Hello,

We run a large group of hotels, with our own technicians and our own repair budget. At night one porter covers the whole house. We want an indoor delivery robot that takes orders from reception to the room door, riding the lifts by itself. We would take about 3,000 a year across the group.

It needs two separate closed compartments, one of at least 35 litres and one of at least 25, for 15 kg in all. The larger must let out a box 280 mm wide and 220 mm high. Each opens by itself for its own guest only, and must never press on a hand with more than 100 N. A spilled litre must stay inside. On top we want a touchscreen for a standing guest.

It drives at up to 1.5 m/s for ten hours on carpet, tile and stone. It must pass 550 mm gaps, 20 mm door sills, 30 mm lift gaps and ramps of 1 in 5, and stand on those ramps without power. To share a lift with guests it may be 550 mm long and 1.1 m high at most. Empty, it may weigh 75 kg. Our houses have open stairwells and glass walls.

Our wall docks stay. They have two sprung contacts, 125 and 153 mm above the floor, which give 29.2 V and up to 6 A. A full charge may take six hours.

There must be a stop button, and one person must be able to push a dead robot out of the way. Scuffed covers and worn parts must be replaceable with ordinary hand tools.

This is a mid-priced machine: repairs matter to us as much as the purchase. We understand that you assemble, machine, cut and fold metal and print prototypes in house, and buy castings, mouldings, forgings, extrusions, rubber, springs, coatings and circuit boards from regular suppliers.

Regards,
Head of Operations

---

**What the floor asks**

The ramp sets the drive. At the brief's limits, 75 kg plus 15 kg on 1 in 5, the slope pulls with 90 × 9.81 × 0.196 = 173 N. I aim for 63 kg empty. At 78 kg loaded the same pull belongs to 13 degrees, so I carry 13 degrees as my own design slope. With 165 mm wheels each motor must give 173 × 0.0825 / 2 = 7.1 N m. A bought 6.5 inch hub motor gives 10 N m, and turns at 174 rpm for 1.5 m/s. Its spring-applied brake also holds 10 N m, so the pair holds 242 N without current.

A gearmotor beside each wheel would be the other way. The tyre's inner face is only 147 mm from the robot's middle, and a motor 120 mm long would fill the space where the wheel driver stands. The hub motors keep it free.

Two driven wheels in the middle let the robot turn on the spot. Four castors carry the body. If the wheels were fixed to the chassis too, they would hang about 20 mm clear at the foot of a 13 degree ramp, and the robot would stand still. So something must be sprung. Sprung castors would let the body sink with its load, and the charging contacts sit at fixed heights. I therefore keep the castors rigid and spring the drive wheels, with 22.2 mm of travel down and 15.8 mm up.

**Keeping the tyres loaded**

A trailing arm is the usual suspension. With a 100 mm arm pivoted at axle height, every newton of braking would take 82.5 / 100 = 0.8 N off the tyre in one direction of travel, and the robot may stand on a ramp either way round. Instead each axle sits in an aluminium carrier that slides upright on two 12 mm chromed posts between chassis and deck. A coil spring presses it down with (121 − 90.8) × 5.17 = 156 N. With the wheels' own weight, the two tyres carry about 405 N. The ramp then needs a friction of 173 / 405 = 0.43, or an estimated 0.47 with friction in the bushes.

A 75 mm castor climbs a 20 mm sill badly. Two 100 mm omni wheels on the chassis's nose, 2 mm clear of the floor, meet it first. They lift the front castors about 16 mm, which leaves them 4 mm to climb. From a standstill this takes roughly 190 N, or a tyre friction near 0.5.

The chassis is 12.7 mm steel and the deck 6.35 mm. They weigh about 7.6 and 7.2 kg. That is deliberate: the goods ride high, so the weight belongs low. Above the deck the walls, shelves and roof are aluminium sheet, and the covers are ABS.

**Two doors with one place to go**

Hinged doors would swing about 400 mm into the corridor, and a guest would have to close them. Sliding doors stay within the outline, but the upper one can't go up: 899 + 280 = 1,179 mm breaks the height limit. The lower one can't go down, since it starts 265 mm above the floor. So each uses the other's place. The upper door slides down in front and the lower one slides up behind it, set back 15 mm. Both travel 280 mm.

Each door hangs on a steel hoop whose legs reach back through slots to a slider on each side. Driving one side only would twist a 400 mm door on carriages 35 mm long. One worm gearmotor therefore turns a cross shaft with a toothed belt at each end. Its 0.65 N m on a 15.9 mm pulley radius lifts 41 N, against about 24 N for the upper door with its hoop. The worm holds the door without current. The driver limits the force to 50 N, so a descending door presses with at most 50 + 24 = 74 N.

The bays are moulded tubs with a 45 mm rim cemented to each mouth, which keeps goods off the doors and a spilled litre inside, even nose down on a ramp, except while braking there.

**Seeing and stopping**

A scanner on top would look over suitcases. I put it in a slit 216 to 236 mm above the floor, where it sees just over 200 degrees. Ultrasonic sensors front and back see glass. A depth camera watches for stairs, backed by four downward sensors inboard of the castors. Either of two stop buttons, one in front and one on top, cuts the drive power and drops the brakes. A T-handle at the back lifts both brakes by cable, to let one person push a dead robot.

**Making 3,000 a year**

At this volume moulds pay for the covers, liners and doors, which are ABS with 3 to 3.5 mm walls and draft. Stamping dies for the frame wouldn't pay, so plates are laser cut, and walls are laser cut and bent. Parts with a constant section, such as wheel carriers, sliders and belt clamps, are sawn from extrusions. Motors, castors, rails, belts, bearings, sensors, screen and battery are bought.

The battery stores 25.6 × 24 = 614 Wh. For knocks I take 5 g on what sits inside.

**Putting it together and taking it apart**

The wheel slides are built on the bench and stood on the chassis. The four corners, each a bracket with its castor, follow, then springs and deck. Side walls, shelves and roof make the tower. Door drives, liners, sill and doors come next, then battery and covers. One cable trunk rises outside the right wall, and no cable moves with a door.

The front shell takes most scuffs, so it comes off alone: two screws through the slit and two from below. The top cover has two screws and slides back off keyholes. The side panels hang on studs, with two screws under the top cover.

**Against the brief**

- Load of 15 kg: met. Spread over one shelf at 5 g, it gives 5 × 147 × 329 / 8 / 258 = 117 MPa beside the hatch; the sheet yields at about 160. The bays hold about 40 and 30 litres, for 35 and 25 asked.
- Box 280 × 220: met. The open upper door still covers the lowest 59 mm of its bay, which leaves 251 mm under the bay's lamp. The smaller bay lets out about 185 mm over its rim.
- Touchscreen: met, 10.1 inch, about 960 mm above the floor and tilted 12 degrees toward the guest.
- Riding lifts, and opening only for the right guest: to be tested. The lift radio and the screen's code camera are bought; the software is still to come.
- Spilled litre: met by calculation at rest and at a steady speed; missed when braking on a ramp; the cemented joint is to be tested. The worst case without braking is nose down on a 1 in 5 ramp, with the robot nodding 3 degrees onto its rollers. The bay's floor then falls by 15 degrees, and the 45 mm rim holds 4.5 × 16.7 / 2 × 32 = 1,200 cm³. A 40 mm rim would hold 950 cm³, and one of 15 mm only about 0.1 litres. A stop there at 1.3 m/s², as from 0.3 m/s in 35 mm, tilts the liquid to about 22 degrees. The rim then holds only 4.5 × 11.1 / 2 × 32 = 800 cm³, so a full litre may splash over it. Both rims must grow to 55 mm, to hold 5.5 × 13.5 / 2 × 32 = 1,190 cm³; the smaller bay then lets out about 175 mm.
- Door force under 100 N: 74 N calculated, to be tested.
- Speed of 1.5 m/s: met by the motor's rating: 200 W / 10 N m × 0.0825 m = 1.65 m/s.
- Ten hours: missed. At an average of 60 W, still to be tested, they take 600 of a new battery's 614 Wh, which leaves no reserve for losses or ageing. The battery must hold 32 Ah: 819 × 0.8 = 655 Wh when aged. That allows 65 W, losses and the added brakes included, so the average must be measured, on carpet too, before the size is settled.
- Charging: met with 24 Ah; the strips lie at 125 and 153 mm. On the dock the navigation computer sleeps, while the screen computer draws 0.2 A, listens for orders and wakes it: 24 / (6 − 0.2) = 4.1 hours. With the computers on, a charge would take about five hours, and with 32 Ah 5 × 32 / 24 = 6.7, which is too long. With the sleep, 32 Ah take 32 / (6 − 0.2) = 5.5 hours. The slow end of the charge comes on top, so this is to be tested.
- Gap of 550 mm: met, 430 mm over the bumper, and 490 mm with the wider base. Turning on the spot takes about 595 mm, and about 690 mm with the wider base and longer bumper, so the robot can't turn round in such a gap.
- Length of 550 mm and height of 1.1 m: met, 497 mm over bumper and buttons, 535 mm with the longer bumper, and 1,027 mm over the upper stop button.
- Mass: met as drawn, 63 kg. The changes listed below may add 12 kg at most, which is still to be checked.
- Sills and lift gaps: to be tested. A castor sinks 3 mm into a 30 mm gap when it rolls across. Turned along the gap, its 25 mm wheel can drop in, so wider castor wheels must be found. The rear castors have no rollers to help them over a sill, and the larger battery leaves no room for any. So the robot takes mapped sills at a run, nose first and at 0.5 m/s: lifting half of 90 kg by 20 mm takes 45 × 9.81 × 0.02 = 8.8 J, and it brings 90 × 0.5² / 2 = 11 J. The knock costs part of that, and the motors add to it. Where it must keep to 0.3 m/s, as near stairs, it brings only 90 × 0.3² / 2 = 4 J, so sills there stay barred on the map, and this need open, until a test clears them or larger rear castors do.
- Ramps: driving is to be tested; the torque is there. Standing without power is missed: the brakes hold on dry floors by calculation, but wet or polished stone may not grip. With all the goods at the front of the bays and the nose downhill, the friction needed rises to an estimated 0.65 to 0.75. The castors must be braked too, and so must the nose's rollers, on which a nodding robot rests; with every wheel held, 0.2 is enough. The T-handle must free them all, and a castor of this height with such a brake has still to be found. At a ramp's crest the wheels reach their upper stops and a pair of castors lifts briefly.
- Stairs and glass: to be tested. At speed the robot relies on the camera; without that view it keeps to 0.3 m/s. Near mapped stairs it always does so, and a strip along their edges is barred on the map. It then stops in 35 mm, and the downward sensors see an edge at least 50 mm ahead of the castors, but less when it is met at a slant. Before the castors have swung round, 15 degrees leave only 50 − 55 × 0.27 = 35 mm, so further sensors must watch the floor outboard of them.
- Stop button: met. The front button is only 154 mm above the floor, where an adult must stoop, so a second stands on the top cover.
- Pushing by hand: not shown. The T-handle frees the wheels, but the force must be measured, and stay below the 82 N that can tip the robot.
- Repair with hand tools: met for covers, wheels, castors, belts, battery and the door shafts' bearings. These slide into the walls, where a weak retaining compound holds them; a press fit would need a press. The suspension's bushes are press fits, so they are replaced together with their carrier, which is held by screws: spare carriers come with their bushes fitted. The bumper and the light lenses are bonded, so they are replaced together with the front shell. The battery is slower than I'd like. One brake cable is too short to follow the rear shell, so the top cover and the right side panel have to come off first; a longer cable must be laid out.
- Price: not costed; purchase and repairs both must be before release.

Two weak spots remain. A sideways push at the top of the empty robot tips it at 618 × 136 / 1027 = 82 N at most. It leans on its sprung wheels first, which takes some off, and castors that have swung inward take off more. They can't go further out: they sweep to 199 mm, and the skirt's lip is at 202. So the base must grow to 490 mm over the bumper: 618 × 166 / 1027 = 100 N at most, and 618 × 142 / 1027 = 85 N with the castors swung inward, to be judged by a push test. The bumper has only 2 mm of stroke, so it stops the robot only at a creep. It needs 40 mm at the front only, for the 35 mm in which the robot should stop from 0.3 m/s on the level, to be tested; the length becomes 535 mm.

Not in the model below yet:
- before release: wider base, bumper, wider castor wheels, castor and roller brakes, battery, higher bay rims, outer downward sensors, longer brake cable

design.py (build123d, millimetres) builds the pieces and their assembly, and ends with product, the parts list, where each made piece names the folder of its shop programs. Its other words: bodies: what moves as one, the first standing still; joins: how the copies of a body hold; joints: a tree, each at 0 in the pose drawn; holds_by: the pair that keeps a setting, or hand, or load; stops: copies that meet at the end of a range; couples: gears, screws, belts and cables; rolls: how it runs on the floor; springs: their two ends; cables: drawn only; order: each copy with the way it comes from, and how far; show: about six seconds of the product at work; along: threaded on before the wire is fixed; bends: pressed aside as the other moves; in_place: wound, tied or threaded where it sits; carries: the load of its use; yearly: how many are made in a year; spec: the ratings, loads, sizes and flows of such a product; aside: pushed off its place meanwhile; drives: what moves each axis; tools: tool points with their payload. Part 1 of 4:

FILE: design.py
"""Hotel room delivery robot: two bays behind sliding doors, on a differential-drive base."""

import functools
import math

from build123d import *


SIDES = (1, -1)  # +x first, then -x
UP, DOWN, EAST, WEST, FRONT, BACK = (0, 0, 1), (0, 0, -1), (1, 0, 0), (-1, 0, 0), (0, -1, 0), (0, 1, 0)
ON, UNDER = (Align.CENTER, Align.CENTER, Align.MIN), (Align.CENTER, Align.CENTER, Align.MAX)
CLEAR = {3: 3.4, 4: 4.5, 5: 5.5, 6: 6.6, 8: 9}  # ISO 273 clearance holes
CLINCH = {3: 4.2, 4: 5.4}  # holes for self-clinching nuts
PITCH = {3: 0.5, 4: 0.7, 5: 0.8, 6: 1, 8: 1.25, 10: 1.5, 12: 1, 16: 1}

# Skin
HALF_W, HALF_L, CORNER, HEIGHT = 210, 245, 75, 1000
WALL, DRAFT, BOSS_DRAFT, SHUT_OFF = 3, 0.6, 0.6, 4
SKIRT, SKIRT_R, SKIRT_LIP = 33, 6, 8
SLIT_LOW, SLIT_HIGH, SLIT_END = 216, 236, -125
SILL_TOP, SILL_LEDGE, SILL_BOSS = 263, 22, (175, 249.5)
SILL_LINE_Z, SILL_LINE_W, SILL_LINE_DEEP = 251, 2, 0.5  # a fine V groove round the sill
SEAM_Y, SEAM = 186, 0.5  # side panels end at this y, front and back
REAR_SEAM = 231
BUMPER_Z, BUMPER_HINGE, BUMPER_OUT, BUMPER_IN = (32.5, 45.5), 38.5, 5, 3  # it wraps the skirt's edge and flares up to a crest
RIBBON_W, RIBBON_T, RIBBON_WIRE, RIBBON_SLOT = 5, 1.5, (-62, 42.5), (12, 5.5)  # the switch behind the crest; its slot passes a JST PH4 plug
BUMPER_CREST = BUMPER_Z[1] - RIBBON_W / 2

# Face of the base
BUTTON_Z, CUP_D, CUP_FLOOR_D, CUP_DEEP, PANEL_HOLE = 154, 54, 46, 26, 16.2
WINDOW_Z, WINDOW_W, WINDOW_H, WINDOW_T = 195, 50, 16, 1.5
SHIELD_TOP, SHIELD_FOOT, SHIELD_T = (104, 210), (48, 112), 1.2
LIGHT_TIP, LIGHT_SLANT, LIGHT_Z, LIGHT_H, LIGHT_RISE, LIGHT_END_H, LIGHT_END = 78, 10, 153, 18, 14, 14, -194
LENS_T, LIGHT_DEEP, LIGHT_WIRE, LIGHT_SLOT = 2, 4.5, (100, 162), (12, 7.5)  # the slot passes a JST XH3 plug
CAMERA_EARS, CAMERA_SEAT = 34, -232
BUTTRESS_X, SHELL_BOSS_UP = 100, 10
SLIT_Z, SLIT_SCREW_X, SLIT_SONAR_X, SLIT_SONAR_D, SLIT_SONAR_L = (SLIT_LOW + SLIT_HIGH) / 2, 100, 140, 12, 24  # in the slit's back wall

# Back of the base
WELL_X, BASE_WELL_Z, PANEL_WELL_Z, GATE_WELL = 177, 215, (300, 580, 860), (30, 58)
STRIP_L, STRIP_W, STRIP_T, STRIP_SINK, STRIP_Z, STRIP_SCREW, STRIP_SLEEVE = 110, 12, 4.76, 3, (125, 153), 40, 7
FAN_AT, FAN_S, FAN_T, FAN_P, FAN_STAND = (-95, 145), 60, 15, 50, 8
POWER_AT, SERVICE_AT, SONAR_AT = (68, 212), (0, 212), ((100, 212), (-100, 212))
HANDLE_AT, HANDLE_CUP, HANDLE_DEEP, HANDLE_L, HANDLE_PULL = (99, 150), (70, 62), 28, 50, 20  # the brakes' hand release lies in a cup: mouth, floor

# Top cover
HEAD_SEAM, HEAD_STEP, HEAD_STEP_Y = 889, 12, (-228, -210)  # the seam steps up over the door
HEAD_FRONT, HEAD_SLOPE, HEAD_FLAT_END, HEAD_DRAFT, HEAD_R = 935, 12, -12, 1, 4
FLANK_TILT, FLANK_RISE, FLANK_AT, FLANK_R, HEAD_BACK = 33, 3.5, (179, -186, 960), 140, 968  # the flanks are hollow, and flatten to a shoulder
GLASS_W, GLASS_H, GLASS_T, GLASS_Y, GASKET_T = 276, 178, 1.5, -108, 0.5
PICTURE_W, PICTURE_H, LCD_W, LCD_H, LCD_T = 223, 130, 236, 150, 7
SCREEN_EYE, SCREEN_EYE_D = (-115, 76), 7  # a camera in the border's upper left corner
SCREEN_RIB, SCREEN_SCREW = 145, 60
HEAD_BOSS, HEAD_SCREW, SPEAKER_Z, KEYHOLE = (100, -216), (90, 906), 919, 10
KEYHOLE_D, KEYHOLE_SLOT, STUD_WASHER_D, STUD_WASHER_T = 11.5, 7, 15, 1.2  # the washers ride over the keyholes
RELEASE_AT, RELEASE_HOLE, RELEASE_NOTCH = (55, 925), 16.5, 28  # the doors' release button, at hand height in the rear skirt

# Bays
BAY_W, BAY_DEEP, BAY_R, BAY_WALL, BAY_DRAFT = 320, 417, 12, 3.5, 0.75
BAY_FLOOR, BAY_H = {"lower": 280, "upper": 560}, {"lower": 235, "upper": 315}
BAY_FLANGE = {"lower": (BAY_WALL, 22.5), "upper": (22, 12)}  # below and above the opening
BAY_FLANGE_X, BAY_SCREW_X, BAY_SCREW_IN, BAY_LIP = 179.5, 174, 40, 30
RIM_H, RIM_T, RIM_R, RIM_SKIRT = 45, 4, 25, (1.8, 3)  # each rim keeps the goods off the doors, and a spilled litre in its bay, nose down on a ramp of 1 in 5
LAMP_Y, LAMP_L, LAMP_W, LAMP_WIRE, WIRE_HOLE, EYE_Y = 40, 240, 16, 110, 13, 20  # lamp and sensor cover the holes in which their sockets stand

# Doors: the upper one slides down over the lower one, the lower one up behind it
DOORS = ("lower", "upper")
DOOR_INSET, DOOR_EDGE = {"lower": 15, "upper": 0}, -187.5
DOOR_Z = {"lower": (265, 561), "upper": (546, 899)}
DOOR_TRAVEL = {"lower": 280, "upper": -280}
DOOR_SCREW_X, DOOR_SCREW_Z, DOOR_INSERT_DEEP = 100, {"lower": (325, 521), "upper": (600, 840)}, 4.7
CARRIER_T, CARRIER_H, CARRIER_WEB, CARRIER_Z = 2.66, 70, 120, {"lower": 506, "upper": 641}
CARRIER_WINDOW, CARRIER_ROOT_R = 120, 12  # the web alone holds a door's free edge against a pull
SLOT_LOW, SLOT_X, INNER_SLOT, BRUSH_L = 324, 197, (181.5, 189.5), 236

# Door drives
RAIL_Y, RAIL_L = {"lower": -160, "upper": -75}, 350
RAIL_PITCH, RAIL_W, RAIL_H, RAIL_TOP, BLOCK_L, BLOCK_HOLES = 25, 12, 8, 13, 34.7, (15, 20)  # miniature rail 12
RAIL_SCREWS = (12.5, 87.5, 137.5)
PAD_L, PAD_T = 10, 4.5
SLIDER_T, SLIDER_L, SLIDER_SCREW, LUG_T, LUG, LUG_STEP = 5.5, 60, 23, 4.5, (-9, 12), 0.9
CLAMP_T, CLAMP_TEETH, CLAMP_SCREW = 5, 6, (7.5, 7.5)
BELT_PITCH, BELT_W, BELT_HALF, BELT_TOOTH, BELT_X, BELT_C, BELT_OFF = 5, 10, 0.5, 1.2, 178, 625, 41  # T5
PULLEY_TEETH, PULLEY_L, PULLEY_HUB = 20, 21, 6
PULLEY_R = PULLEY_TEETH * BELT_PITCH / (2 * math.pi)
SHAFT_Z, SHAFT_D, JOURNAL_D, FLAT_DEEP = {"lower": 916, "upper": 941}, 9.525, 7.99, 0.5
BEARING_D, BEARING_W, BEARING_FLANGE = 16, 5, 1.1  # F688
BEARING_RELIEF = 20  # in the roof's flanges, where the lower shaft's bearings stand through the walls
IDLER_PLATE, IDLER_PLATE_T, IDLER_SLOT, IDLER_L = (64, 24), 3.04, 24, 16
MOTOR_X, MOTOR_SIDE, GEARBOX, GEARBOX_END, COLLAR = 30, {"lower": 1, "upper": -1}, (58, 40, 33), 18, 8
MOTOR_HOLES, MOTOR_L = [(a, b) for a in (-13, 35) for b in (-15, 15)], 66
BRACKET_SCREWS = [(x, y) for x in (-14, 14) for y in (-100, -15)]
SWITCH_OFF, SWITCH_SIZE, SWITCH_HOLE, SWITCH_FOOT, SWITCH_EYE = 36.5, (23, 8, 7.4), 6, 5.4, 7.5
FLAG_L, FLAG_GAP, FLAG_LAP = 24, 1.2, 5  # a steel flag covers each switch for the last 5 of travel, at half of its range

# Tower frame
SHEET, THIN_SHEET, ALLOY = 1.9, 1.52, 2.66  # steel brackets, and light ones; walls, shelves and roof are aluminium, which keeps the weight low
FRAME_X, FRAME_BACK, FRAME_TOP, FRAME_HUMP = 167, 218, 935, 958
FRAME_IN, FRAME_CHIN, JAMB_X, BACK_FLANGE_X = FRAME_X - ALLOY, 241, 204.5, 186
FOOT_X, FOOT_Y, FOOT_SCREWS = 141, (-115, 205), [(151, y) for y in (-95, 0, 95, 185)]
SHELF_Y, SHELF_DEEP, SHELF_SCREWS, HATCH = (1, 396), 20, (46, 206, 366), (220, 86, 262)  # from the bay's mouth
ROOF_Z, ROOF_NOSE, ROOF_HALF, ROOF_Y, ROOF_SCREW_Z, ROOF_SCREWS = 888, -228, 125, (-170, 200), 901, (-155, 20, 180)
SIDE_BOSSES, SIDE_STUDS = [(-75, 922), (150, 922)], [(-77, 225), (150, 225), (-77, 306), (0, 520), (150, 520), (-77, 700)]
RIB_T, RIB_DEEP, RIB_UPRIGHT, RIB_LEVEL, RIB_END = 1.8, 12, (-27, 150), ((306, -178), (520, -27), (700, -178)), (165, 880)
TONGUE_X, TONGUE_Y, TONGUE_T, TONGUE_TOP = 205.7, (-160, 168), 2.5, 901
TRUNK_Y, CLIP_Z, CLIP_D, CLIP_SCREW, FRAME_HOLES = 125, (340, 600, 860), 12, 14, [(60, 526)]
LEAD_UP, LEAD_ASIDE, LEAD_Z, LEAD_RISER = 3.5, 10, 876, (125, 35)  # the end switches' leads stay between their belt's runs, and leave through the wall
GROMMET, WIDE_GROMMET = (20, 16), (35, 28)  # hole, bore: the small one passes a JST XH3 plug (11.6 across corners), the wide one an XT60 (17.6) or a VH5 (22.4)
TRUNK_HOLE, WINDOWS = (112, 236), ((300, 490), (580, 850))

# Running gear
WHEEL_D, WHEEL_W, TRACK, AXLE_D, AXLE_FLATS = 165, 45, 340, 16, 14
AXLE_Z, AXLE_IN, BRAKE_D, BRAKE_L, BRAKE_CAM = WHEEL_D / 2, 80, 90, 18, (51, 40, 12)  # the release cam's case: from the axle, long, thick
BRAKE_FACE = -WHEEL_W / 2 - 2.3
CAM_X, CAM_Y, CAM_Z = TRACK / 2 + BRAKE_FACE - BRAKE_L / 2, BRAKE_CAM[1] / 2, AXLE_Z + BRAKE_CAM[0]  # the ends of the brakes' cam cases
CASTOR_AT, CASTOR_D, CASTOR_H, CASTOR_TRAIL, CASTOR_HOLES, CASTOR_T = (136, 172), 75, 100, 24, (51.5, 61.5), 2.5
CASTOR_PAD, MOUNT_T = (35, 42), 9.53  # the bracket round a castor's middle, and its thickness
ROLLER_Y, ROLLER_D, ROLLER_LIFT, ROLLER_PIN = -187, 100, 2, (12, 30, 10, 16)  # two omni wheels ahead of the front castors lift the nose onto a step, and catch a nod at 3 degrees
ROLLER_Z, ROLLER_BLOCK, ROLLER_BLOCK_Y, ROLLER_BLOCK_SCREWS = ROLLER_D / 2 + ROLLER_LIFT, (38.1, 19.05), (-11, 39), (14, 30)
CHASSIS_T, CHASSIS_LOW, CHASSIS_X, CHASSIS_Y, BRAKE_BAY = 12.7, 32, 143, 107, (20, 94)
NOSE_ROOT, NOSE_START, NOSE_END, TAIL_X, TAIL_Y = 60, -131, -228, 71, 217
CHASSIS_Z, MOUNT_TOP = CHASSIS_LOW + CHASSIS_T, CASTOR_H + MOUNT_T
SHELL_BRACKET, SHELL_BRACKET_SCREW = (32, 26, 7), (8, 17)  # wide, foot, edge over the upright's hole
POST_D, POST_AT, CASTOR_POSTS, POST_THREAD = 15.875, (180, 165), [(105, 96), (134, 96)], 14
DECK_T, DECK_X, DECK_Y, DECK_LOW, DECK_HOLE = 6.35, 198, (-218, 214), 188.7, {"front": (100, -76), "rear": (100, 78)}
DECK_Z = DECK_LOW + DECK_T
DECK_WINDOWS = [(108, -160, 112, 52), (-108, -160, 112, 52), (0, -82, 132, 60)]  # middle, size: weight off the nose, and spills fall through to the floor
# The body stands on its four castors. Each drive wheel slides upright on two posts, so that braking takes no load off it, and the bushes' friction damps it.
# Its spring presses with 156 N: with the wheels' own weight the tyres carry 405 N, and hold the loaded robot on 13 degrees from a friction of 0.47.
GUIDE_D, GUIDE_AT, GUIDE_L = 11.97, (108, 39), DECK_LOW - CHASSIS_Z
# The carrier's bridge is deep, so that the tightened axle clamp doesn't spread its legs against the posts.
HANGER_X, HANGER_W, HANGER_H, HANGER_LEG, HANGER_BRIDGE, HANGER_R, HANGER_SCREW, BUSH_D, BUSH_T, BUSH_LEAD_IN = 100.5, 50.8, 88, 22, 42, 6, 17, 14, 1, 0.5
AXLE_SLOT, AXLE_CLAMP_T = AXLE_FLATS - 0.4, 6.35  # the axle stands 0.4 out of its slot, so the clamp always bears on it
HANGER_LOW, HANGER_OUT, AXLE_UNDER = AXLE_Z + AXLE_FLATS / 2 - AXLE_SLOT, HANGER_X + HANGER_W / 2, AXLE_Z - AXLE_FLATS / 2
SPRING_D, SPRING_WIRE, SPRING_COILS, SPRING_FREE, SPRING_SEAT = 25, 3, 15, 121, (26, 20)  # 5.2 N/mm: 41 N at the lower stop, 238 N at the upper
SPRING_Z = HANGER_LOW + HANGER_BRIDGE - SPRING_SEAT[1]
SPRING_L = DECK_LOW - SPRING_Z
STOP_D, STOP_WALL, STOP_L = 22, 5.1, 8  # the rubber stops grip their posts
DROOP, BUMP = HANGER_LOW - BUSH_T - STOP_L - CHASSIS_Z, DECK_LOW - STOP_L - BUSH_T - HANGER_LOW - HANGER_H  # the foot of a 13 degree ramp takes 20.5 of droop

# Electrics
BATTERY, BATTERY_PAD, BATTERY_SOCKETS = (136, 156, 135), (80, 46, 6), (-40, 45)
BATTERY_Y = TAIL_Y - BATTERY_PAD[2] * 2 / 3 - BATTERY[1] / 2  # the gate squeezes its foam pad by a third
STRAP_W, STRAP_Y, STRAP_LIP, STRAP_SCREW, GATE, GATE_SCREW = 44, 84, 25, (83, 13), (96, 88, 4.76), 36
BATTERY_STOP, GATE_Y = (58, BATTERY_Y - (BATTERY[1] + POST_D) / 2), TAIL_Y + GATE[2]
DRIVER_Y, DRIVER, DRIVER_SCREW = -25, (150, 97, 31), (69, 30)
CLIFF_BEND, CLIFF_TILT, CLIFF_EARS, CLIFF_SIZE = (81, 216), 30, 14, (18, 14)  # each cliff sensor stands inboard of its castor's sweep, and looks out under the skirt
CLIFF_W, CLIFF_FOOT, CLIFF_FOOT_SCREW, CLIFF_LEG, CLIFF_SEAT, CLIFF_CLIP = 20, 14, (5, 8), 44, 24, (101, 126)
LIDAR_Y, LIDAR_D, LIDAR_H, LIDAR_FOOT, LIDAR_SCREW = -180, 54, 39, 13, 20
NAV_Y, NAV, NAV_SCREW = 10, (150, 100, 32), (69, 35)
TABLET_AT, TABLET, TABLET_SCREW = (-80, 165), (140, 80, 20), (64, 28)
BOARD_T, STANDOFF = 1.6, 8
POWER_BOARD, POWER_BOARD_AT = (220, 100), (0, 152)
DOOR_BOARD, DOOR_BOARD_AT = (120, 80), (80, 100)
POWER_HOLES = [(x, y) for x in (-105, 0, 105) for y in (-45, 45)]
DOOR_HOLES = [(x, y) for x in (-55, 55) for y in (-35, 35)]
POWER_PLUGS = {"upper stop": (102, -34), "battery": (-58, -38), "drive": (-18, -38), "stop": (88, -42), "left light": (14, -42), "right light": (28, -42), "bus": (58, -42), "trunk": (71, -22), "computer": (71, 2), "switch": (71, 20),
               "release": (78, 42), "sonar": (38, 42), "link": (14, 42), "gauge": (25, 42), "bumper": (58, 42), "charge": (-30, 41), "fan": (-60, 42), "right brake": (102, -8), "left brake": (102, 14), "front sonar": (-84, -42),
               "left front cliff": (-96, -28), "right front cliff": (-96, -10), "right rear cliff": (-96, 8), "left rear cliff": (-96, 26)}
DOOR_PLUGS = {"trunk": (52, 18), "lower motor": (-8, -33), "upper motor": (-36, -33), "lower shut": (16, -33), "lower open": (35, -33), "upper shut": (52, -17), "upper open": (52, -2),
              "lower lamp": (34, 33), "upper lamp": (20, 33), "tablet": (-34, 33), "lower eye": (-6, 34), "upper eye": (-19, 34)}


def tan(degrees):
    return math.tan(math.radians(degrees))


def at(point, z=UP, x=None):
    """A place at point, with its own z along z."""
    return Location(Plane(point, x_dir=x or (BACK if abs(z[0]) > 0.9 else EAST), z_dir=z))


def both(x, y):
    """The four mirror images of x, y."""
    return [(s * x, t * y) for s in SIDES for t in SIDES]


def top_z(y):
    """Height of the top cover's sloping face."""
    return HEAD_FRONT + (y + HALF_L) * tan(HEAD_SLOPE)


def flank(side):
    """The plane that touches the middle of the top cover's hollow flank."""
    x, y, z = FLANK_AT
    return Plane((side * x, y, z), x_dir=(0, 1, tan(FLANK_RISE)), z_dir=(side * tan(FLANK_TILT), -tan(FLANK_RISE), 1))


NAPE = Plane((0, HALF_L, HEAD_BACK), x_dir=EAST, z_dir=(0, tan(FLANK_TILT), 1))  # the chamfer at the top cover's back
CROWN_R = (HEIGHT - top_z(HEAD_FLAT_END)) / (1 - math.cos(math.radians(HEAD_SLOPE)))
CREST_Y = HEAD_FLAT_END + CROWN_R * math.sin(math.radians(HEAD_SLOPE))
SCREEN = Location((0, GLASS_Y, top_z(GLASS_Y)), (HEAD_SLOPE, 0, 0))
SHELF = {d: Location((0, -SEAM_Y, BAY_FLOOR[d] - BAY_WALL), (BAY_DRAFT, 0, 0)) for d in DOORS}  # shelves follow the liners' draft
SHAFT_Y = {d: RAIL_Y[d] + BELT_OFF for d in DOORS}
IDLER_Z = {d: SHAFT_Z[d] - BELT_C for d in DOORS}
RAIL_Z = {d: CARRIER_Z[d] + DOOR_TRAVEL[d] / 2 for d in DOORS}
SLIDER_X = FRAME_X + RAIL_TOP
LEG_X = {d: SLIDER_X + SLIDER_T + DOOR_INSET["lower"] - DOOR_INSET[d] for d in DOORS}  # inside of each carrier's legs
CARRIER_FACE = {d: LEG_X[d] + CARRIER_T + HALF_L - HALF_W for d in DOORS}
SWITCH_Z = {(d, end): CARRIER_Z[d] + k * DOOR_TRAVEL[d] + math.copysign(FLAG_L / 2 - FLAG_LAP, (k - 0.5) * DOOR_TRAVEL[d]) + SWITCH_EYE
            for d in DOORS for k, end in enumerate(("shut", "open"))}
LUG_FACE = BELT_OFF - PULLEY_R - BELT_HALF  # the belt's back, from the rail's middle
CLAMP_BACK = LUG_FACE + LUG_STEP + CLAMP_T
SHAFT_HALF, SHOULDER = BELT_X + PULLEY_L - 7.5, FRAME_X + BEARING_FLANGE - BEARING_W - 0.1
COLLAR_X = MOTOR_X + GEARBOX[2] + 0.5 + COLLAR / 2
ROOF_TOP, ROOF_BACK = ROOF_Z + ALLOY, Location((0, HALF_L - WALL, HEAD_SEAM), (HEAD_DRAFT, 0, 0))  # the inside of the cover's rear skirt
SHELL_SEAT = at((0, NOSE_END, CHASSIS_Z + SHELL_BOSS_UP), BACK)
SLIT_SEATS, SLIT_SONARS = [[at((s * x, SLIT_END - WALL, SLIT_Z), FRONT) for s in SIDES] for x in (SLIT_SCREW_X, SLIT_SONAR_X)]
HANDLE = at((HANDLE_AT[0], HALF_L - HANDLE_DEEP, HANDLE_AT[1]), BACK)
RELEASE = ROOF_BACK * at((RELEASE_AT[0], WALL, RELEASE_AT[1] - HEAD_SEAM), BACK)
TOP_STOP = at((0, CREST_Y, HEIGHT - 0.5), UP)  # the upper stop button's seat, sunk flat into the top cover's crest
HEAD_SEATS = [at((s * HEAD_BOSS[0], HEAD_BOSS[1], ROOF_TOP + STUD_WASHER_T), DOWN) for s in SIDES]


# ---------------------------------------------------------------- moulded skin

@functools.cache
def column(inset=0, z0=0, z1=HEIGHT):
    """The robot's plan, set in by inset, from z0 to z1."""
    with BuildPart() as body:
        with BuildSketch(Plane.XY.offset(z0)):
            RectangleRounded(2 * (HALF_W - inset), 2 * (HALF_L - inset), CORNER - inset)
        extrude(amount=z1 - z0)
    return body.part


def across(points):
    """An outline in y and z, drawn right across the robot."""
    with BuildPart() as body:
        with BuildSketch(Plane.YZ):
            Polygon(*points, align=None)
        extrude(amount=2 * HALF_W, both=True)
    return body.part


def band(y_open, y_far, z0, z1, inset=0):
    """What lies between z0 and z1 at a shell's open side, and closes in by the draft toward y_far."""
    lean = abs(y_far - y_open) * tan(DRAFT)
    return across([(y_open, z0 + inset), (y_far, z0 + inset + lean), (y_far, z1 - inset - lean), (y_open, z1 - inset)])


def taper(d, length, draft=BOSS_DRAFT):
    """A drafted peg: d across at z = 0, running to z = -length."""
    with BuildPart() as peg:
        Cone(d / 2 + length * tan(draft), d / 2, length, align=UNDER)
    return peg.part


def add_bosses(places, length, room, skin, thread=4):
    """Bosses for heat-set inserts, with their seats at places, cored down to the wall."""
    with BuildPart() as bosses:
        with Locations(*places):
            add(taper(2 * thread + 0.6, length))
        add(skin, mode=Mode.INTERSECT)
    with BuildPart() as cores:
        with Locations(*places):
            Cylinder((thread + 1) / 2, 7, align=UNDER)
            add(taper(thread + 0.8, length, -BOSS_DRAFT))
        add(room, mode=Mode.INTERSECT)
    return bosses.part, cores.part


@functools.cache
def nose(inset=0):
    """The plan ahead of the slit's end, with draft along y."""
    side, lean = HALF_W - inset, (HALF_L - inset + SLIT_END) * tan(DRAFT)
    with BuildPart() as body:
        with BuildSketch() as plan:
            Polygon((side, SLIT_END), (-side, SLIT_END), (lean - side, inset - HALF_L), (side - lean, inset - HALF_L), align=None)
            fillet(plan.vertices().group_by(Axis.Y)[0], CORNER - inset)
        extrude(amount=SILL_TOP + 10)
    return body.part


@functools.cache
def nose_cap(z0, z1, r_low, r_top, inset=0):
    """A cap over the nose from z0 to z1, its lower and upper edges rounded."""
    with BuildPart() as cap:
        add(nose(inset))
        add(band(SLIT_END, -HALF_L - 5, z0, z1, inset), mode=Mode.INTERSECT)
        for face, r in ((0, r_low), (-1, r_top)):
            fillet(cap.faces().sort_by(Axis.Z)[face].edges().filter_by(lambda e: e.center().Y < SLIT_END - 1), r - inset)
    return cap.part


def nose_opening(inset, z0, z1):
    """An opening in a cap's floor or roof. Its sides spread toward the back, so that the mould's halves shut off at an angle."""
    back, front = [(HALF_W - inset + (y + HALF_L - CORNER) * tan(SHUT_OFF), y) for y in (SLIT_END, inset - HALF_L)]
    with BuildPart() as body:
        with BuildSketch(Plane.XY.offset(z0)) as plan:
            Polygon(*hat(front, back), align=None)
            fillet(plan.vertices().group_by(Axis.Y)[0], CORNER - inset)
        extrude(amount=z1 - z0)
    return body.part


def lidar_notch():
    """The lidar's head comes into the front shell through this notch."""
    r = LIDAR_D / 2 + 2
    with BuildPart() as notch:
        with BuildSketch(Plane.XY.offset(SLIT_LOW - 8)):
            with Locations((0, LIDAR_Y)):
                Circle(r)
            touch = Vector(r, 0).rotate(Axis.Z, -SHUT_OFF) + (0, LIDAR_Y)
            Polygon(*hat((touch.X, touch.Y), (touch.X + (SLIT_END - touch.Y) * tan(SHUT_OFF), SLIT_END)), align=None)
        extrude(amount=SILL_TOP - SLIT_LOW)
    return notch.part


def light_prism(side, grow, end):
    """The outline of a corner light, grown by grow, drawn back to y = end with draft."""
    with BuildPart() as prism:
        for y in (-HALF_L - 3, end):
            g = grow - (y + HALF_L) * tan(1)
            tip, bend, out, low, high = LIGHT_TIP - 1.7 * g, HALF_W - CORNER, HALF_W + 2, LIGHT_Z - g, LIGHT_Z + LIGHT_H + g
            low_end, high_end = low + LIGHT_RISE, high + LIGHT_RISE + LIGHT_END_H - LIGHT_H
            heel = LIGHT_TIP + LIGHT_SLANT - 0.6 * g
            with BuildSketch(Plane.XZ.offset(-y)):
                with BuildLine():
                    Polyline((side * bend, high), (side * heel, high), (side * tip, low), (side * bend, low))
                    TangentArc((side * bend, low), (side * out, low_end), tangent=(side, 0))
                    Line((side * out, low_end), (side * out, high_end))
                    TangentArc((side * bend, high), (side * out, high_end), tangent=(side, 0))
                make_face()
        loft(ruled=True)
    return prism.part


def light_layer(side, grow, outer, inner, short=0):
    """The part of a corner light's outline that lies between two depths under the skin."""
    with BuildPart() as layer:
        add(light_prism(side, grow, LIGHT_END + grow - short))
        if outer is not None:
            add(nose(outer), mode=Mode.INTERSECT)
        add(nose(inner), mode=Mode.SUBTRACT)
    return layer.part


@functools.cache
def front_shell_body():
    """The outside of the base's front shell: shield, button cup, window rebate, light channels, and the slit's back wall."""
    face = Plane.XZ.offset(HALF_L)
    (x1, z1), (x0, z0) = SHIELD_TOP, SHIELD_FOOT
    with BuildPart() as body:
        add(nose_cap(SKIRT, SLIT_LOW, SKIRT_R, 4))
        with Locations((0, SLIT_END - WALL / 2, SLIT_LOW - 5)):
            Box(2 * HALF_W - 0.2, WALL, SLIT_HIGH - SEAM - SLIT_LOW + 5, align=ON)
        with BuildSketch(face):
            Polygon((-x0, z0), (x0, z0), (x1, z1), (-x1, z1), align=None)
        with BuildSketch(face.offset(SHIELD_T)):
            foot = x0 + 10 * (x1 - x0) / (z1 - z0) - 3
            Polygon((-foot, z0 + 10), (foot, z0 + 10), (x1 - 3 - 3 * (x1 - x0) / (z1 - z0), z1 - 3), (3 + 3 * (x1 - x0) / (z1 - z0) - x1, z1 - 3), align=None)
        loft(ruled=True)
        with Locations(at((0, CUP_DEEP - HALF_L, BUTTON_Z), FRONT)):
            Cone(CUP_FLOOR_D / 2, CUP_D / 2, CUP_DEEP + SHIELD_T, align=ON, mode=Mode.SUBTRACT)
        fillet(body.edges().filter_by(GeomType.CIRCLE).filter_by(lambda e: e.radius in (CUP_D / 2, CUP_FLOOR_D / 2) or abs(e.radius - CUP_D / 2) < 0.01), 2)
        with BuildSketch(face.offset(SHIELD_T)):
            with Locations((0, WINDOW_Z)):
                RectangleRounded(WINDOW_W + 0.6, WINDOW_H + 0.6, 4.3)
        extrude(amount=-WINDOW_T, mode=Mode.SUBTRACT)
        for side in SIDES:
            add(light_layer(side, 0, None, LENS_T), mode=Mode.SUBTRACT)
            add(light_layer(side, -1.5, None, LIGHT_DEEP), mode=Mode.SUBTRACT)
    return body.part


def make_base_front_shell():
    hollow, skin = nose_cap(SKIRT, SLIT_LOW, SKIRT_R, 4, WALL), nose(WALL / 2)
    buttresses = [at((s * BUTTRESS_X, DECK_Y[0] - SEAM, DECK_LOW + DECK_T / 2), BACK) for s in SIDES]  # they bear on the deck's edge when the nose is knocked
    bosses, cores = add_bosses([SHELL_SEAT, *buttresses], 40, hollow, skin)
    with BuildPart() as room:
        add(hollow)
        with Locations(at((0, CUP_DEEP + WALL - HALF_L, BUTTON_Z), FRONT)):
            Cone(CUP_FLOOR_D / 2 + WALL - 0.4, CUP_D / 2 + WALL, CUP_DEEP + WALL + SHIELD_T, align=ON, mode=Mode.SUBTRACT)
        for side in SIDES:
            add(light_layer(side, 1.5, None, LIGHT_DEEP + 2.5), mode=Mode.SUBTRACT)
    with BuildPart() as shell:
        add(front_shell_body())
        add(room.part, mode=Mode.SUBTRACT)
        add(nose_opening(SKIRT_LIP, 0, SKIRT + 10), mode=Mode.SUBTRACT)
        add(bosses)
        add(cores, mode=Mode.SUBTRACT)
        with Locations(*[at((s * CAMERA_EARS, CAMERA_SEAT, WINDOW_Z), BACK) for s in SIDES]):
            add(taper(5.8, HALF_L + CAMERA_SEAT - 2))
            add(taper(2.35, HALF_L + CAMERA_SEAT - WALL, -BOSS_DRAFT), mode=Mode.SUBTRACT)
        add(lidar_notch(), mode=Mode.SUBTRACT)
        with BuildSketch(Plane.XZ.offset(HALF_L)):
            with Locations((0, WINDOW_Z)):
                RectangleRounded(WINDOW_W - 5, WINDOW_H - 5, 2)
            with Locations((0, BUTTON_Z)):
                Circle(PANEL_HOLE / 2)
            with Locations(*[(s * LIGHT_WIRE[0], LIGHT_WIRE[1]) for s in SIDES]):
                RectangleRounded(*LIGHT_SLOT, 1)
            with Locations(RIBBON_WIRE):
                RectangleRounded(*RIBBON_SLOT, 1)
        extrude(amount=-CUP_DEEP - 2 * WALL, mode=Mode.SUBTRACT)
        drill(CLEAR[5], SLIT_SEATS, WALL)  # wide for M4: room for the moulding's shrinkage
        drill(SLIT_SONAR_D + 0.2, SLIT_SONARS, WALL)
    return shell.part


def make_right_lens():
    return light_layer(1, -0.2, 0, LENS_T, 0.5)  # its rear end leaves room for the gate's stub


def make_left_lens():
    with BuildPart() as lens:
        add(mirror(make_right_lens(), Plane.YZ, mode=Mode.PRIVATE))
    return lens.part


def make_camera_window():
    with BuildPart() as window:
        with BuildSketch():
            RectangleRounded(WINDOW_W, WINDOW_H, 4)
        extrude(amount=WINDOW_T)
    return window.part


def nose_slab(inset, z0, z1, draft=0):
    """The nose's plan from z0 to z1."""
    with BuildPart() as slab:
        with BuildSketch(Plane.XY.offset(z0)):
            add(nose(inset).faces().sort_by(Axis.Z)[0])
        extrude(amount=z1 - z0, taper=draft)
    return slab.part


def bumper_flare():
    """The nose's plan, flaring from the bumper's lower edge out to its crest."""
    return nose_slab(0, BUMPER_Z[0], BUMPER_CREST, -math.degrees(math.atan2(BUMPER_OUT, BUMPER_CREST - BUMPER_Z[0])))


def make_bumper_strip():
    """Its foot is bonded round the skirt's edge. Its lip stands on a thin hinge, with its crest 2 ahead of the foot and in line with the ribbon, which so takes the whole push."""
    with BuildPart() as strip:
        add(bumper_flare())
        extrude(strip.faces().sort_by(Axis.Z)[-1], BUMPER_Z[1] - BUMPER_CREST, taper=35)
        split(bisect_by=Plane.XZ.offset(-SLIT_END))
        add(nose(BUMPER_IN), mode=Mode.SUBTRACT)
        add(nose_cap(SKIRT, SLIT_LOW, SKIRT_R, 4), mode=Mode.SUBTRACT)
        add(nose_slab(-RIBBON_T, BUMPER_HINGE, BUMPER_Z[1], -DRAFT), mode=Mode.SUBTRACT)
    return strip.part


def make_bumper_switch():
    with BuildPart() as ribbon:
        add(nose_slab(-RIBBON_T, BUMPER_Z[1] - RIBBON_W, BUMPER_Z[1]))
        add(nose(), mode=Mode.SUBTRACT)
    return ribbon.part


def sill_body(inset=0):
    return nose_cap(SLIT_HIGH, SILL_TOP, 4, 5, inset)


def sill_skin():
    """The sill's outside, with its groove."""
    edge = SILL_LINE_Z - SILL_LINE_W / 2
    with BuildPart() as groove:
        add(nose_slab(-1, edge, SILL_LINE_Z))
        add(nose_slab(0, edge, SILL_LINE_Z, math.degrees(math.atan2(SILL_LINE_DEEP, SILL_LINE_W / 2))), mode=Mode.SUBTRACT)
        mirror(about=Plane.XY.offset(SILL_LINE_Z))
    with BuildPart() as skin:
        add(sill_body())
        add(groove.part, mode=Mode.SUBTRACT)
    return skin.part


def make_sill():
    x, z = SILL_BOSS
    bosses, cores = add_bosses([at((s * x, -SEAM_Y, z), BACK) for s in SIDES], 55, sill_body(WALL), nose(WALL / 2))
    with BuildPart() as webs:  # they tie the bosses to floor and ledge, and bear on the jambs
        with BuildSketch(Plane.XZ.offset(SEAM_Y)):
            with Locations(*[(s * x, z) for s in SIDES]):
                Rectangle(1.5, SILL_TOP - SLIT_HIGH - 2 * WALL)
        extrude(amount=55, taper=-BOSS_DRAFT)
        add(sill_body(WALL / 2), mode=Mode.INTERSECT)
    with BuildPart() as sill:
        add(sill_skin())
        add(sill_body(WALL), mode=Mode.SUBTRACT)
        add(nose_opening(SILL_LEDGE, SILL_TOP - 8, HEIGHT), mode=Mode.SUBTRACT)
        add(bosses)
        add(webs.part)
        add(cores, mode=Mode.SUBTRACT)
    return sill.part


def door(which):
    inset, (z0, z1) = DOOR_INSET[which], DOOR_Z[which]
    face, lean = inset - HALF_L, lambda y: (y + HALF_L - inset) * tan(1)
    top = [(DOOR_EDGE, z1 - lean(DOOR_EDGE))]
    if which == "upper":  # its top corners drop with the cover's seam
        a, b = HEAD_STEP_Y
        top = [(DOOR_EDGE, z1 - HEAD_STEP - lean(DOOR_EDGE)), (b - 0.5, z1 - HEAD_STEP - lean(b)), (a - 0.5, z1 - lean(a))]
    seats = [at((s * DOOR_SCREW_X, -CARRIER_FACE[which], z), BACK) for s in SIDES for z in DOOR_SCREW_Z[which]]
    with BuildPart() as leaf:
        add(column(inset))
        add(column(inset + WALL), mode=Mode.SUBTRACT)
        add(across([(face - 1, z0 + lean(face - 1)), (DOOR_EDGE, z0 + lean(DOOR_EDGE)), *top, (face - 1, z1 - lean(face - 1))]), mode=Mode.INTERSECT)
        with Locations(*seats):
            add(taper(7.6, 6, 1))
            Cylinder(2, DOOR_INSERT_DEEP, align=UNDER, mode=Mode.SUBTRACT)  # for M3 inserts
    return leaf.part


def make_upper_door():
    return door("upper")


def make_lower_door():
    return door("lower")


@functools.cache
def side_body(inset=0):
    """All that lies within the right side panel's outer face: it curls in at the skirt and steps in to a tongue under the top cover."""
    x, inner, step = HALF_W - inset, HALF_W - SKIRT_LIP - 5, HEAD_SEAM - 2 - inset
    tongue = TONGUE_X - inset * TONGUE_T / WALL
    with BuildPart() as body:
        with BuildSketch(Plane.XZ) as section:
            Polygon((inner, SKIRT + inset), (x, SKIRT + inset + (x - inner) * tan(1)), (x, step), (tongue, step + 1), (tongue, HEIGHT), (inner, HEIGHT), align=None)
            fillet(section.vertices().group_by(Axis.X)[-1].sort_by(Axis.Y)[0], SKIRT_R - inset)
        extrude(amount=HALF_L, both=True)
        add(column(inset), mode=Mode.INTERSECT)
    return body.part


def side_seats(side):
    """Where a side panel meets the frame: two screws at the top, and studs that drop into keyholes"""
    return [at((side * x, y, z), (-side, 0, 0)) for x, points in ((FRAME_X, SIDE_BOSSES), (FRAME_X + STUD_WASHER_T, SIDE_STUDS)) for y, z in points]


def make_right_side_panel():
    front, top, notch = SLIT_END + SEAM, HEAD_SEAM - SEAM, SILL_TOP + SEAM
    t, (rear, high), knee = RIB_T / 2, RIB_END, DECK_Z + 5
    ribs = [((y, z - t), (rear, z + t), RIB_DEEP) for z, y in ((CASTOR_H + 3, front + 5), *RIB_LEVEL)]  # corner, corner, depth
    ribs += [((y - t, z0), (y + t, z1), deep) for y in RIB_UPRIGHT for z0, z1, deep in ((SKIRT + 12, knee - 2, HALF_W - WALL - DECK_X - 0.5), (knee, high, RIB_DEEP))]  # the low ones bear on the deck when kicked
    with BuildPart() as inner:
        add(side_body(WALL))
        with Locations((FRAME_X, 0, SKIRT + 20)):
            Box(70, 2 * HALF_L - 2 * CORNER, HEIGHT - SKIRT - 20, align=ON)
    bosses, cores = add_bosses(side_seats(1), 45, inner.part, inner.part + side_body(WALL / 2))
    with BuildPart() as outline:
        for x in (HALF_W, HALF_W - SKIRT_LIP):
            g = (HALF_W - x) * tan(1)  # the edges' draft
            a, b, tongue = TONGUE_Y[0] + g, TONGUE_Y[1] - g, TONGUE_TOP - g
            ears = [p for y, z in SIDE_BOSSES[::-1] if z > top for p in ((y + 12 - g, tongue), (y + 12 - g, z + 11 - g), (y - 12 + g, z + 11 - g), (y - 12 + g, tongue))]
            with BuildSketch(Plane.YZ.offset(x)):
                Polygon((front + g, 20), (SEAM_Y - g, 20), (SEAM_Y - g, top - g), (b, top - g), (b, tongue), *ears, (a, tongue), (a, top - g), (g - SEAM_Y, top - g), (g - SEAM_Y, notch + g), (front + g, notch + g), align=None)
        loft(ruled=True)
    with BuildPart() as panel:
        add(side_body())
        add(side_body(WALL), mode=Mode.SUBTRACT)
        add(outline.part, mode=Mode.INTERSECT)
        for (y0, z0), (y1, z1), deep in ribs:
            with BuildSketch(Plane.YZ.offset(HALF_W - WALL + 0.5)):
                with Locations((y0, z0)):
                    Rectangle(y1 - y0, z1 - z0, align=Align.MIN)
            extrude(amount=-deep - 0.5, taper=1)
        add(bosses)
        add(cores, mode=Mode.SUBTRACT)
    return panel.part


def make_left_side_panel():
    with BuildPart() as panel:
        add(mirror(make_right_side_panel(), Plane.YZ, mode=Mode.PRIVATE))
    return panel.part


def wells(seats, inset):
    """Screw wells that reach from the back to their seats: their outsides, or with inset their hollows."""
    with BuildPart() as body:
        with Locations(*[at((x, y + inset, z), FRONT) for x, y, z in seats]):
            add(taper(9 if inset else 14, 30, 1))
    return body.part


BASE_WELLS = [(s * x, y, z) for s in SIDES for x, y, z in ((WELL_X, FRAME_BACK, BASE_WELL_Z), (GATE_WELL[0], GATE_Y, GATE_WELL[1]))]
PANEL_WELLS = [(s * WELL_X, FRAME_BACK, z) for s in SIDES for z in PANEL_WELL_Z]


def rear_outline(z0, z1):
    """The rear covers' outline; their edges lean in toward the open side."""
    y, lean = SEAM_Y + SEAM, (HALF_L - SEAM_Y) * tan(DRAFT)
    return across([(y, z0 + lean), (HALF_L + 1, z0), (HALF_L + 1, z1), (y, z1 - lean)])


@functools.cache
def rear_shell_body(inset=0):
    with BuildPart() as body:
        add(column(inset, 0, REAR_SEAM + 20))
        add(band(SEAM_Y, HALF_L + 5, SKIRT, HEIGHT, inset), mode=Mode.INTERSECT)
        fillet(body.faces().sort_by(Axis.Z)[0].edges().filter_by(lambda e: e.center().Y > SEAM_Y + 1), SKIRT_R - inset)
        with BuildSketch(Plane.XZ.offset(inset - HALF_L)):  # beds for the charging strips
            with Locations(*[(0, z) for z in STRIP_Z]):
                SlotOverall(STRIP_L + 0.8 + 2 * inset, STRIP_W + 0.8 + 2 * inset)
        extrude(amount=STRIP_SINK, mode=Mode.SUBTRACT)
        with Locations(HANDLE * Pos(0, 0, -inset)):  # the release handle's cup
            Cone(HANDLE_CUP[1] / 2 + inset, HANDLE_CUP[0] / 2 + inset, HANDLE_DEEP, align=ON, mode=Mode.SUBTRACT)
    return body.part


def make_base_rear_shell():
    fan = at((FAN_AT[0], HALF_L - WALL - FAN_STAND, FAN_AT[1]), FRONT)
    with BuildPart() as shell:
        add(rear_shell_body())
        add(rear_shell_body(WALL), mode=Mode.SUBTRACT)
        add(column(SKIRT_LIP, 0, SKIRT + 10), mode=Mode.SUBTRACT)
        add(rear_outline(0, REAR_SEAM), mode=Mode.INTERSECT)
        add(wells(BASE_WELLS, 0) & column(WALL / 2))
        add(wells(BASE_WELLS, WALL), mode=Mode.SUBTRACT)
        with Locations(fan):  # the fan's duct and bosses
            add(taper(FAN_S + 4, FAN_STAND + 1, 1))
            with GridLocations(FAN_P, FAN_P, 2, 2):
                add(taper(8, FAN_STAND + 1, 1))
                add(taper(2.9, FAN_STAND + 0.5, -1), mode=Mode.SUBTRACT)
            add(taper(FAN_S, FAN_STAND, -1), mode=Mode.SUBTRACT)
        with BuildSketch(Plane.XZ.offset(-HALF_L)):
            with Locations(POWER_AT, HANDLE_AT, SERVICE_AT, *SONAR_AT):
                Circle(PANEL_HOLE / 2)
            with Locations(*[(x, z) for x, _, z in BASE_WELLS]):
                Circle(CLEAR[4] / 2)
            with Locations(*[(s * STRIP_SCREW, z) for s in SIDES for z in STRIP_Z]):
                Circle(STRIP_SLEEVE / 2 + 0.15)
            for k in range(-3, 4):  # vents
                with Locations((FAN_AT[0], FAN_AT[1] + 7 * k)):
                    SlotOverall(2 * math.sqrt(27 ** 2 - (7 * k) ** 2), 4)
        extrude(amount=HANDLE_DEEP + WALL, mode=Mode.SUBTRACT)
    return shell.part


def make_rear_panel():
    with BuildPart() as panel:
        add(column())
        add(column(WALL), mode=Mode.SUBTRACT)
        add(rear_outline(REAR_SEAM + SEAM, HEAD_SEAM - SEAM), mode=Mode.INTERSECT)
        add(wells(PANEL_WELLS, 0) & column(WALL / 2))
        add(wells(PANEL_WELLS, WALL), mode=Mode.SUBTRACT)
        with BuildSketch(Plane.XZ.offset(WALL - 0.5 - HALF_L)):  # ribs
            with Locations(*[(0, z) for z in range(320, 881, 120)]):
                Rectangle(2 * (HALF_W - CORNER) - 10, 1.8)
        extrude(amount=6, taper=1)
        with Locations(*[at(seat, FRONT) for seat in PANEL_WELLS]):
            Cylinder(CLEAR[5] / 2, WALL + 1, align=UNDER, mode=Mode.SUBTRACT)  # with room for the moulding's shrinkage
    return panel.part


@functools.cache
def head_body(inset=0):
    """The top cover's outside, or with inset its room: a face that slopes up to a crest, with hollow flanks and a chamfered back."""
    drop = inset / math.cos(math.radians(HEAD_SLOPE))
    start = (HEAD_FLAT_END, top_z(HEAD_FLAT_END) - drop)
    with BuildPart() as head:
        with BuildSketch(Plane.YZ):
            with BuildLine():
                crown = JernArc(start, (1, tan(HEAD_SLOPE)), CROWN_R - inset, -22)
                Polyline(crown @ 1, ((crown @ 1).X, HEAD_SEAM), (-HALF_L - 5, HEAD_SEAM), (-HALF_L - 5, top_z(-HALF_L - 5) - drop), start)
            make_face()
        extrude(amount=HALF_W + 5, both=True)
        with BuildSketch(Plane.XY.offset(HEAD_SEAM)):
            RectangleRounded(2 * (HALF_W - inset), 2 * (HALF_L - inset), CORNER - inset)
        extrude(amount=HEIGHT + 5 - HEAD_SEAM, taper=HEAD_DRAFT, mode=Mode.INTERSECT)
        with Locations(*[flank(s).offset(FLANK_R) for s in SIDES]):
            Cylinder(FLANK_R + inset, 4 * HALF_L, rotation=(0, -90, 0), mode=Mode.SUBTRACT)
        split(bisect_by=NAPE.offset(-inset), keep=Keep.BOTTOM)
        if not inset:
            creases = [e for e in head.edges() if e.bounding_box().min.Z > HEAD_SEAM + 1 and abs(e.center().Y - HEAD_FLAT_END) + abs(e.center().X) > 1]
            fillet(creases, HEAD_R)
    return head.part


def screen_slab(w, h, r, z0, z1):
    """A rounded rectangle on the sloping face, from z0 to z1 above it, with upright sides."""
    with BuildPart() as slab:
        with BuildSketch(Plane(SCREEN).offset(z0)):
            RectangleRounded(w, h, r)
        extrude(amount=(z1 - z0) / math.cos(math.radians(HEAD_SLOPE)), dir=UP)
    return slab.part


@functools.cache
def top_cover_body():
    with BuildPart() as body:
        add(head_body())
        add(screen_slab(GLASS_W + 1.2, GLASS_H + 1.6, 4.6, -GLASS_T - GASKET_T, 2), mode=Mode.SUBTRACT)
    return body.part


def head_step():
    """What the upper door's top takes out of the top cover's skirt."""
    (a, b), front = HEAD_STEP_Y, -2 * HALF_L
    return across([(front, HEAD_SEAM - 1), (b + 1.5, HEAD_SEAM - 1), (a, HEAD_SEAM + HEAD_STEP), (front, HEAD_SEAM + HEAD_STEP)])


def top_cover_moulding():
    ledge = -GLASS_T - GASKET_T - WALL
    bosses, cores = add_bosses(HEAD_SEATS, 60, head_body(WALL), head_body(WALL / 2))
    with BuildPart() as cover:
        add(top_cover_body())
        add(head_body(WALL) - screen_slab(GLASS_W + 8, GLASS_H + 8, 8, ledge, 0), mode=Mode.SUBTRACT)
        add(screen_slab(LCD_W + 4, LCD_H + 5, 3, ledge - 1, 1), mode=Mode.SUBTRACT)
        add(head_step(), mode=Mode.SUBTRACT)
        add(bosses)
        add(cores, mode=Mode.SUBTRACT)
        with BuildPart(mode=Mode.PRIVATE) as ribs:  # the screen's clamp bar bears on these
            with BuildSketch(Plane.XY.offset(top_z(GLASS_Y) + 5)):
                with Locations(*[(s * SCREEN_RIB, GLASS_Y + 2) for s in SIDES]):
                    Rectangle(2, 26)
            extrude(amount=-20, taper=1)
            add(screen_slab(2 * HALF_W, 60, 1, -GLASS_T - LCD_T, -WALL / 2), mode=Mode.INTERSECT)
        add(ribs.part)
    return cover.part


HEAD_SCREWS = [ROOF_BACK * at((s * HEAD_SCREW[0], WALL, HEAD_SCREW[1] - HEAD_SEAM), BACK) for s in SIDES]
GRILLE = [ROOF_BACK * at((0, WALL, SPEAKER_Z - HEAD_SEAM), BACK) * p for p in (Location(), *PolarLocations(10, 6))]


def make_top_cover():
    with BuildPart() as cover:
        add(top_cover_moulding())
        with Locations(*HEAD_SCREWS, *GRILLE):  # for two screws and the speaker
            Cylinder(CLEAR[4] / 2, 4 * WALL, mode=Mode.SUBTRACT)
        drill(RELEASE_HOLE, [RELEASE])
        with Locations(TOP_STOP):  # a flat seat for the upper stop button
            Cylinder(11, 4, align=ON, mode=Mode.SUBTRACT)
        with Locations(TOP_STOP * Pos(0, 0, -WALL)):  # and a flat pad for its nut
            Cylinder(13, 1, align=ON)
        drill(PANEL_HOLE, [TOP_STOP])
    return cover.part


@functools.cache
def bay_body(which, wall, start=0):
    """A bay's room, grown by wall. Its origin is the middle of the floor's edge at the mouth."""
    lean = -start * tan(BAY_DRAFT)
    with BuildPart() as body:
        with BuildSketch(Plane.XZ.offset(-start)):
            with Locations((0, BAY_H[which] / 2)):
                RectangleRounded(BAY_W + 2 * (wall + lean), BAY_H[which] + 2 * (wall + lean), BAY_R + wall + lean)
        extrude(amount=start - BAY_DEEP - wall, taper=BAY_DRAFT)
        fillet(body.faces().sort_by(Axis.Y)[-1].edges(), 4.5 + wall)
    return body.part

def lip_plan(inset, back):
    """The rim's outline, set in by inset, as far as y = back; its sides have the liner's draft."""
    side, front = BAY_W / 2 + RIM_T + 1 - inset, inset - BAY_LIP
    with BuildSketch() as plan:
        Polygon(*[(s * (side + y * tan(BAY_DRAFT)), y) for s, y in ((1, back), (-1, back), (-1, front), (1, front))], align=None)
        fillet(plan.vertices().group_by(Axis.Y)[0], RIM_R - inset)
    return plan.sketch


def make_bay_rim():  # a piece of its own, since it would lock the liner's core in
    skirt, deep = RIM_SKIRT
    with BuildPart() as rim:
        extrude(lip_plan(0, 0), RIM_H, taper=1)
        extrude(lip_plan(0, 0), -deep)
        extrude(lip_plan(skirt, 1), -deep, mode=Mode.SUBTRACT)  # the skirt laps the lip's edge
        extrude(lip_plan(RIM_T, 1), RIM_H, taper=-1, mode=Mode.SUBTRACT)
        split(bisect_by=Plane((0, -WALL, 0), z_dir=(0, -1, tan(BAY_DRAFT))))  # its ends lie flat on the flange
    return rim.part


def liner_moulding(which):
    high, (below, above), end = BAY_H[which], BAY_FLANGE[which], -BAY_LIP - 1
    with BuildPart() as lip:  # bridges the gap to the door, and carries the rim
        extrude(lip_plan(RIM_SKIRT[0] + 0.2, -1), -BAY_WALL)
        add(across([(0, -BAY_WALL), (0, 0), (end, end * tan(BAY_DRAFT)), (end, -(end + WALL) * tan(BAY_DRAFT) - BAY_WALL), (-WALL, -BAY_WALL)]), mode=Mode.INTERSECT)
    with BuildPart() as tub:
        add(bay_body(which, BAY_WALL))
        with BuildSketch(Plane.XZ):
            with Locations((0, (high + above - below) / 2)):
                RectangleRounded(2 * BAY_FLANGE_X, high + above + below, 2)
            with Locations(*[(s * BAY_SCREW_X, z) for s in SIDES for z in (BAY_SCREW_IN, high - BAY_SCREW_IN)]):
                Circle(CLEAR[4] / 2, mode=Mode.SUBTRACT)
        extrude(amount=WALL)
        add(lip.part)
        add(bay_body(which, 0, -BAY_LIP - 1), mode=Mode.SUBTRACT)
    return tub.part


def liner(which):
    with BuildPart() as tub:
        add(liner_moulding(which))
        with Locations((LAMP_WIRE, LAMP_Y, BAY_H[which]), (0, EYE_Y, BAY_H[which])):
            Cylinder(WIRE_HOLE / 2, 4 * BAY_WALL, mode=Mode.SUBTRACT)
    return tub.part


def make_upper_liner():
    return liner("upper")


def make_lower_liner():
    return liner("lower")


def make_screen_gasket():  # foam tape, sticky on both sides
    with BuildPart() as gasket:
        with BuildSketch():
            RectangleRounded(GLASS_W - 2, GLASS_H - 2, 3)
            RectangleRounded(LCD_W + 8, LCD_H + 9, 3, mode=Mode.SUBTRACT)
        extrude(amount=GASKET_T)
    return gasket.part


# ---------------------------------------------------------------- sheet metal, all of it

def folded(points, t, r=None):
    """The section of a sheet t thick whose middle runs through points; its bends have the inside radius r."""
    with BuildSketch() as section:
        with BuildLine():
            FilletPolyline(*points, radius=(r or t) + t / 2)
        trace(line_width=t)
    return section.sketch


def hat(*half):
    """A half section, and its mirror image."""
    return [(-u, v) for u, v in half[::-1]] + list(half)


def drill(d, places, reach=8):
    """Holes through the wall at places, in the part that is being built."""
    with Locations(*places):
        Cylinder(d / 2, 2 * reach, mode=Mode.SUBTRACT)


def level(points, z, way=UP):
    return [at((x, y, z), way) for x, y in points]


def about(centre, points):
    return [(centre[0] + x, centre[1] + y) for x, y in points]


def paired(points):
    """Points on the right side, then their mirror images."""
    return [(s * x, y) for s in SIDES for x, y in points]


def keyholes(points):
    """Keyholes whose studs rest at points, and come out one keyhole's length along y."""
    with BuildSketch() as holes:
        with Locations(*about((0, KEYHOLE), points)):
            Circle(KEYHOLE_D / 2)
            with Locations((0, -(KEYHOLE + 2) / 2)):
                SlotCenterToCenter(KEYHOLE + 2, KEYHOLE_SLOT, rotation=90)
    return holes.sketch


CASTORS = both(*CASTOR_AT)  # right rear, right front, left rear, left front
CASTOR_SCREWS = [about(c, both(CASTOR_HOLES[0] / 2, CASTOR_HOLES[1] / 2)) for c in CASTORS]
LOW_POSTS = [(s * x, t * y) for s, t in both(1, 1) for x, y in CASTOR_POSTS]
GUIDES, SPRINGS, DECK_HOLES = both(*GUIDE_AT), paired([(GUIDE_AT[0], 0)]), paired(DECK_HOLE.values())
POST_SCREWS, DECK_SCREWS = GUIDES + paired([BATTERY_STOP]) + LOW_POSTS, both(*POST_AT) + GUIDES
NOSE_SCREWS = [(0, ROLLER_Y + y) for y in ROLLER_BLOCK_SCREWS]
CLIFF_ON_LEG = Location((0, 0, -THIN_SHEET / 2), (CLIFF_TILT, 0, 0)) * at((0, -CLIFF_SEAT, -THIN_SHEET / 2), DOWN, FRONT)  # the sensor's place on its bracket
DRIVER_SCREWS, NAV_SCREWS = about((0, DRIVER_Y), both(*DRIVER_SCREW[::-1])), about((0, NAV_Y), both(*NAV_SCREW))
STRAP_SCREWS, GATE_SCREWS = about((0, STRAP_Y), both(*STRAP_SCREW)), [at((s * GATE_SCREW, TAIL_Y, CHASSIS_LOW + CHASSIS_T / 2), BACK) for s in SIDES]
LIDAR_SCREWS, TABLET_SCREWS = about((0, LIDAR_Y), both(LIDAR_SCREW, LIDAR_SCREW)), about(TABLET_AT, both(*TABLET_SCREW))
FEET = paired(FOOT_SCREWS)
DECK_CLIP = at((CAM_X, CAM_Y, DECK_LOW), DOWN, WEST)  # it keeps the left brake's release cable off the right tyre
NOSE_FEET = about((0, NOSE_END), paired([SHELL_BRACKET_SCREW]))
SLIT_FEET = paired(about((SLIT_SCREW_X, SLIT_END), paired([SHELL_BRACKET_SCREW])))
LEGS = {d: (CARRIER_Z[d] + min(0, DOOR_TRAVEL[d]) - CARRIER_H / 2 - 2, CARRIER_Z[d] + max(0, DOOR_TRAVEL[d]) + CARRIER_H / 2 + 2) for d in DOORS}  # the heights that the carriers' legs sweep
SHELF_HOLES = {d: [tuple((SHELF[d] * Pos(0, y, 7 - SHELF_DEEP)).position)[1:] for y in SHELF_SCREWS] for d in DOORS}
BAY_SCREW_Z = {d: (BAY_FLOOR[d] + BAY_SCREW_IN, BAY_FLOOR[d] + BAY_H[d] - BAY_SCREW_IN) for d in DOORS}
RAIL_HOLES = {d: [(RAIL_Y[d], RAIL_Z[d] + s * z) for s in SIDES for z in RAIL_SCREWS] for d in DOORS}
SWITCH_AT = [(RAIL_Y[d] + SWITCH_OFF, z) for (d, _), z in SWITCH_Z.items()]
ROOF_HOLES = [(LAMP_WIRE, LAMP_Y - SEAM_Y), (0, EYE_Y - SEAM_Y), LEAD_RISER]
WALL_HOLES = FRAME_HOLES + [(y + 2, LEAD_Z) for y, _ in SWITCH_AT[::2]]
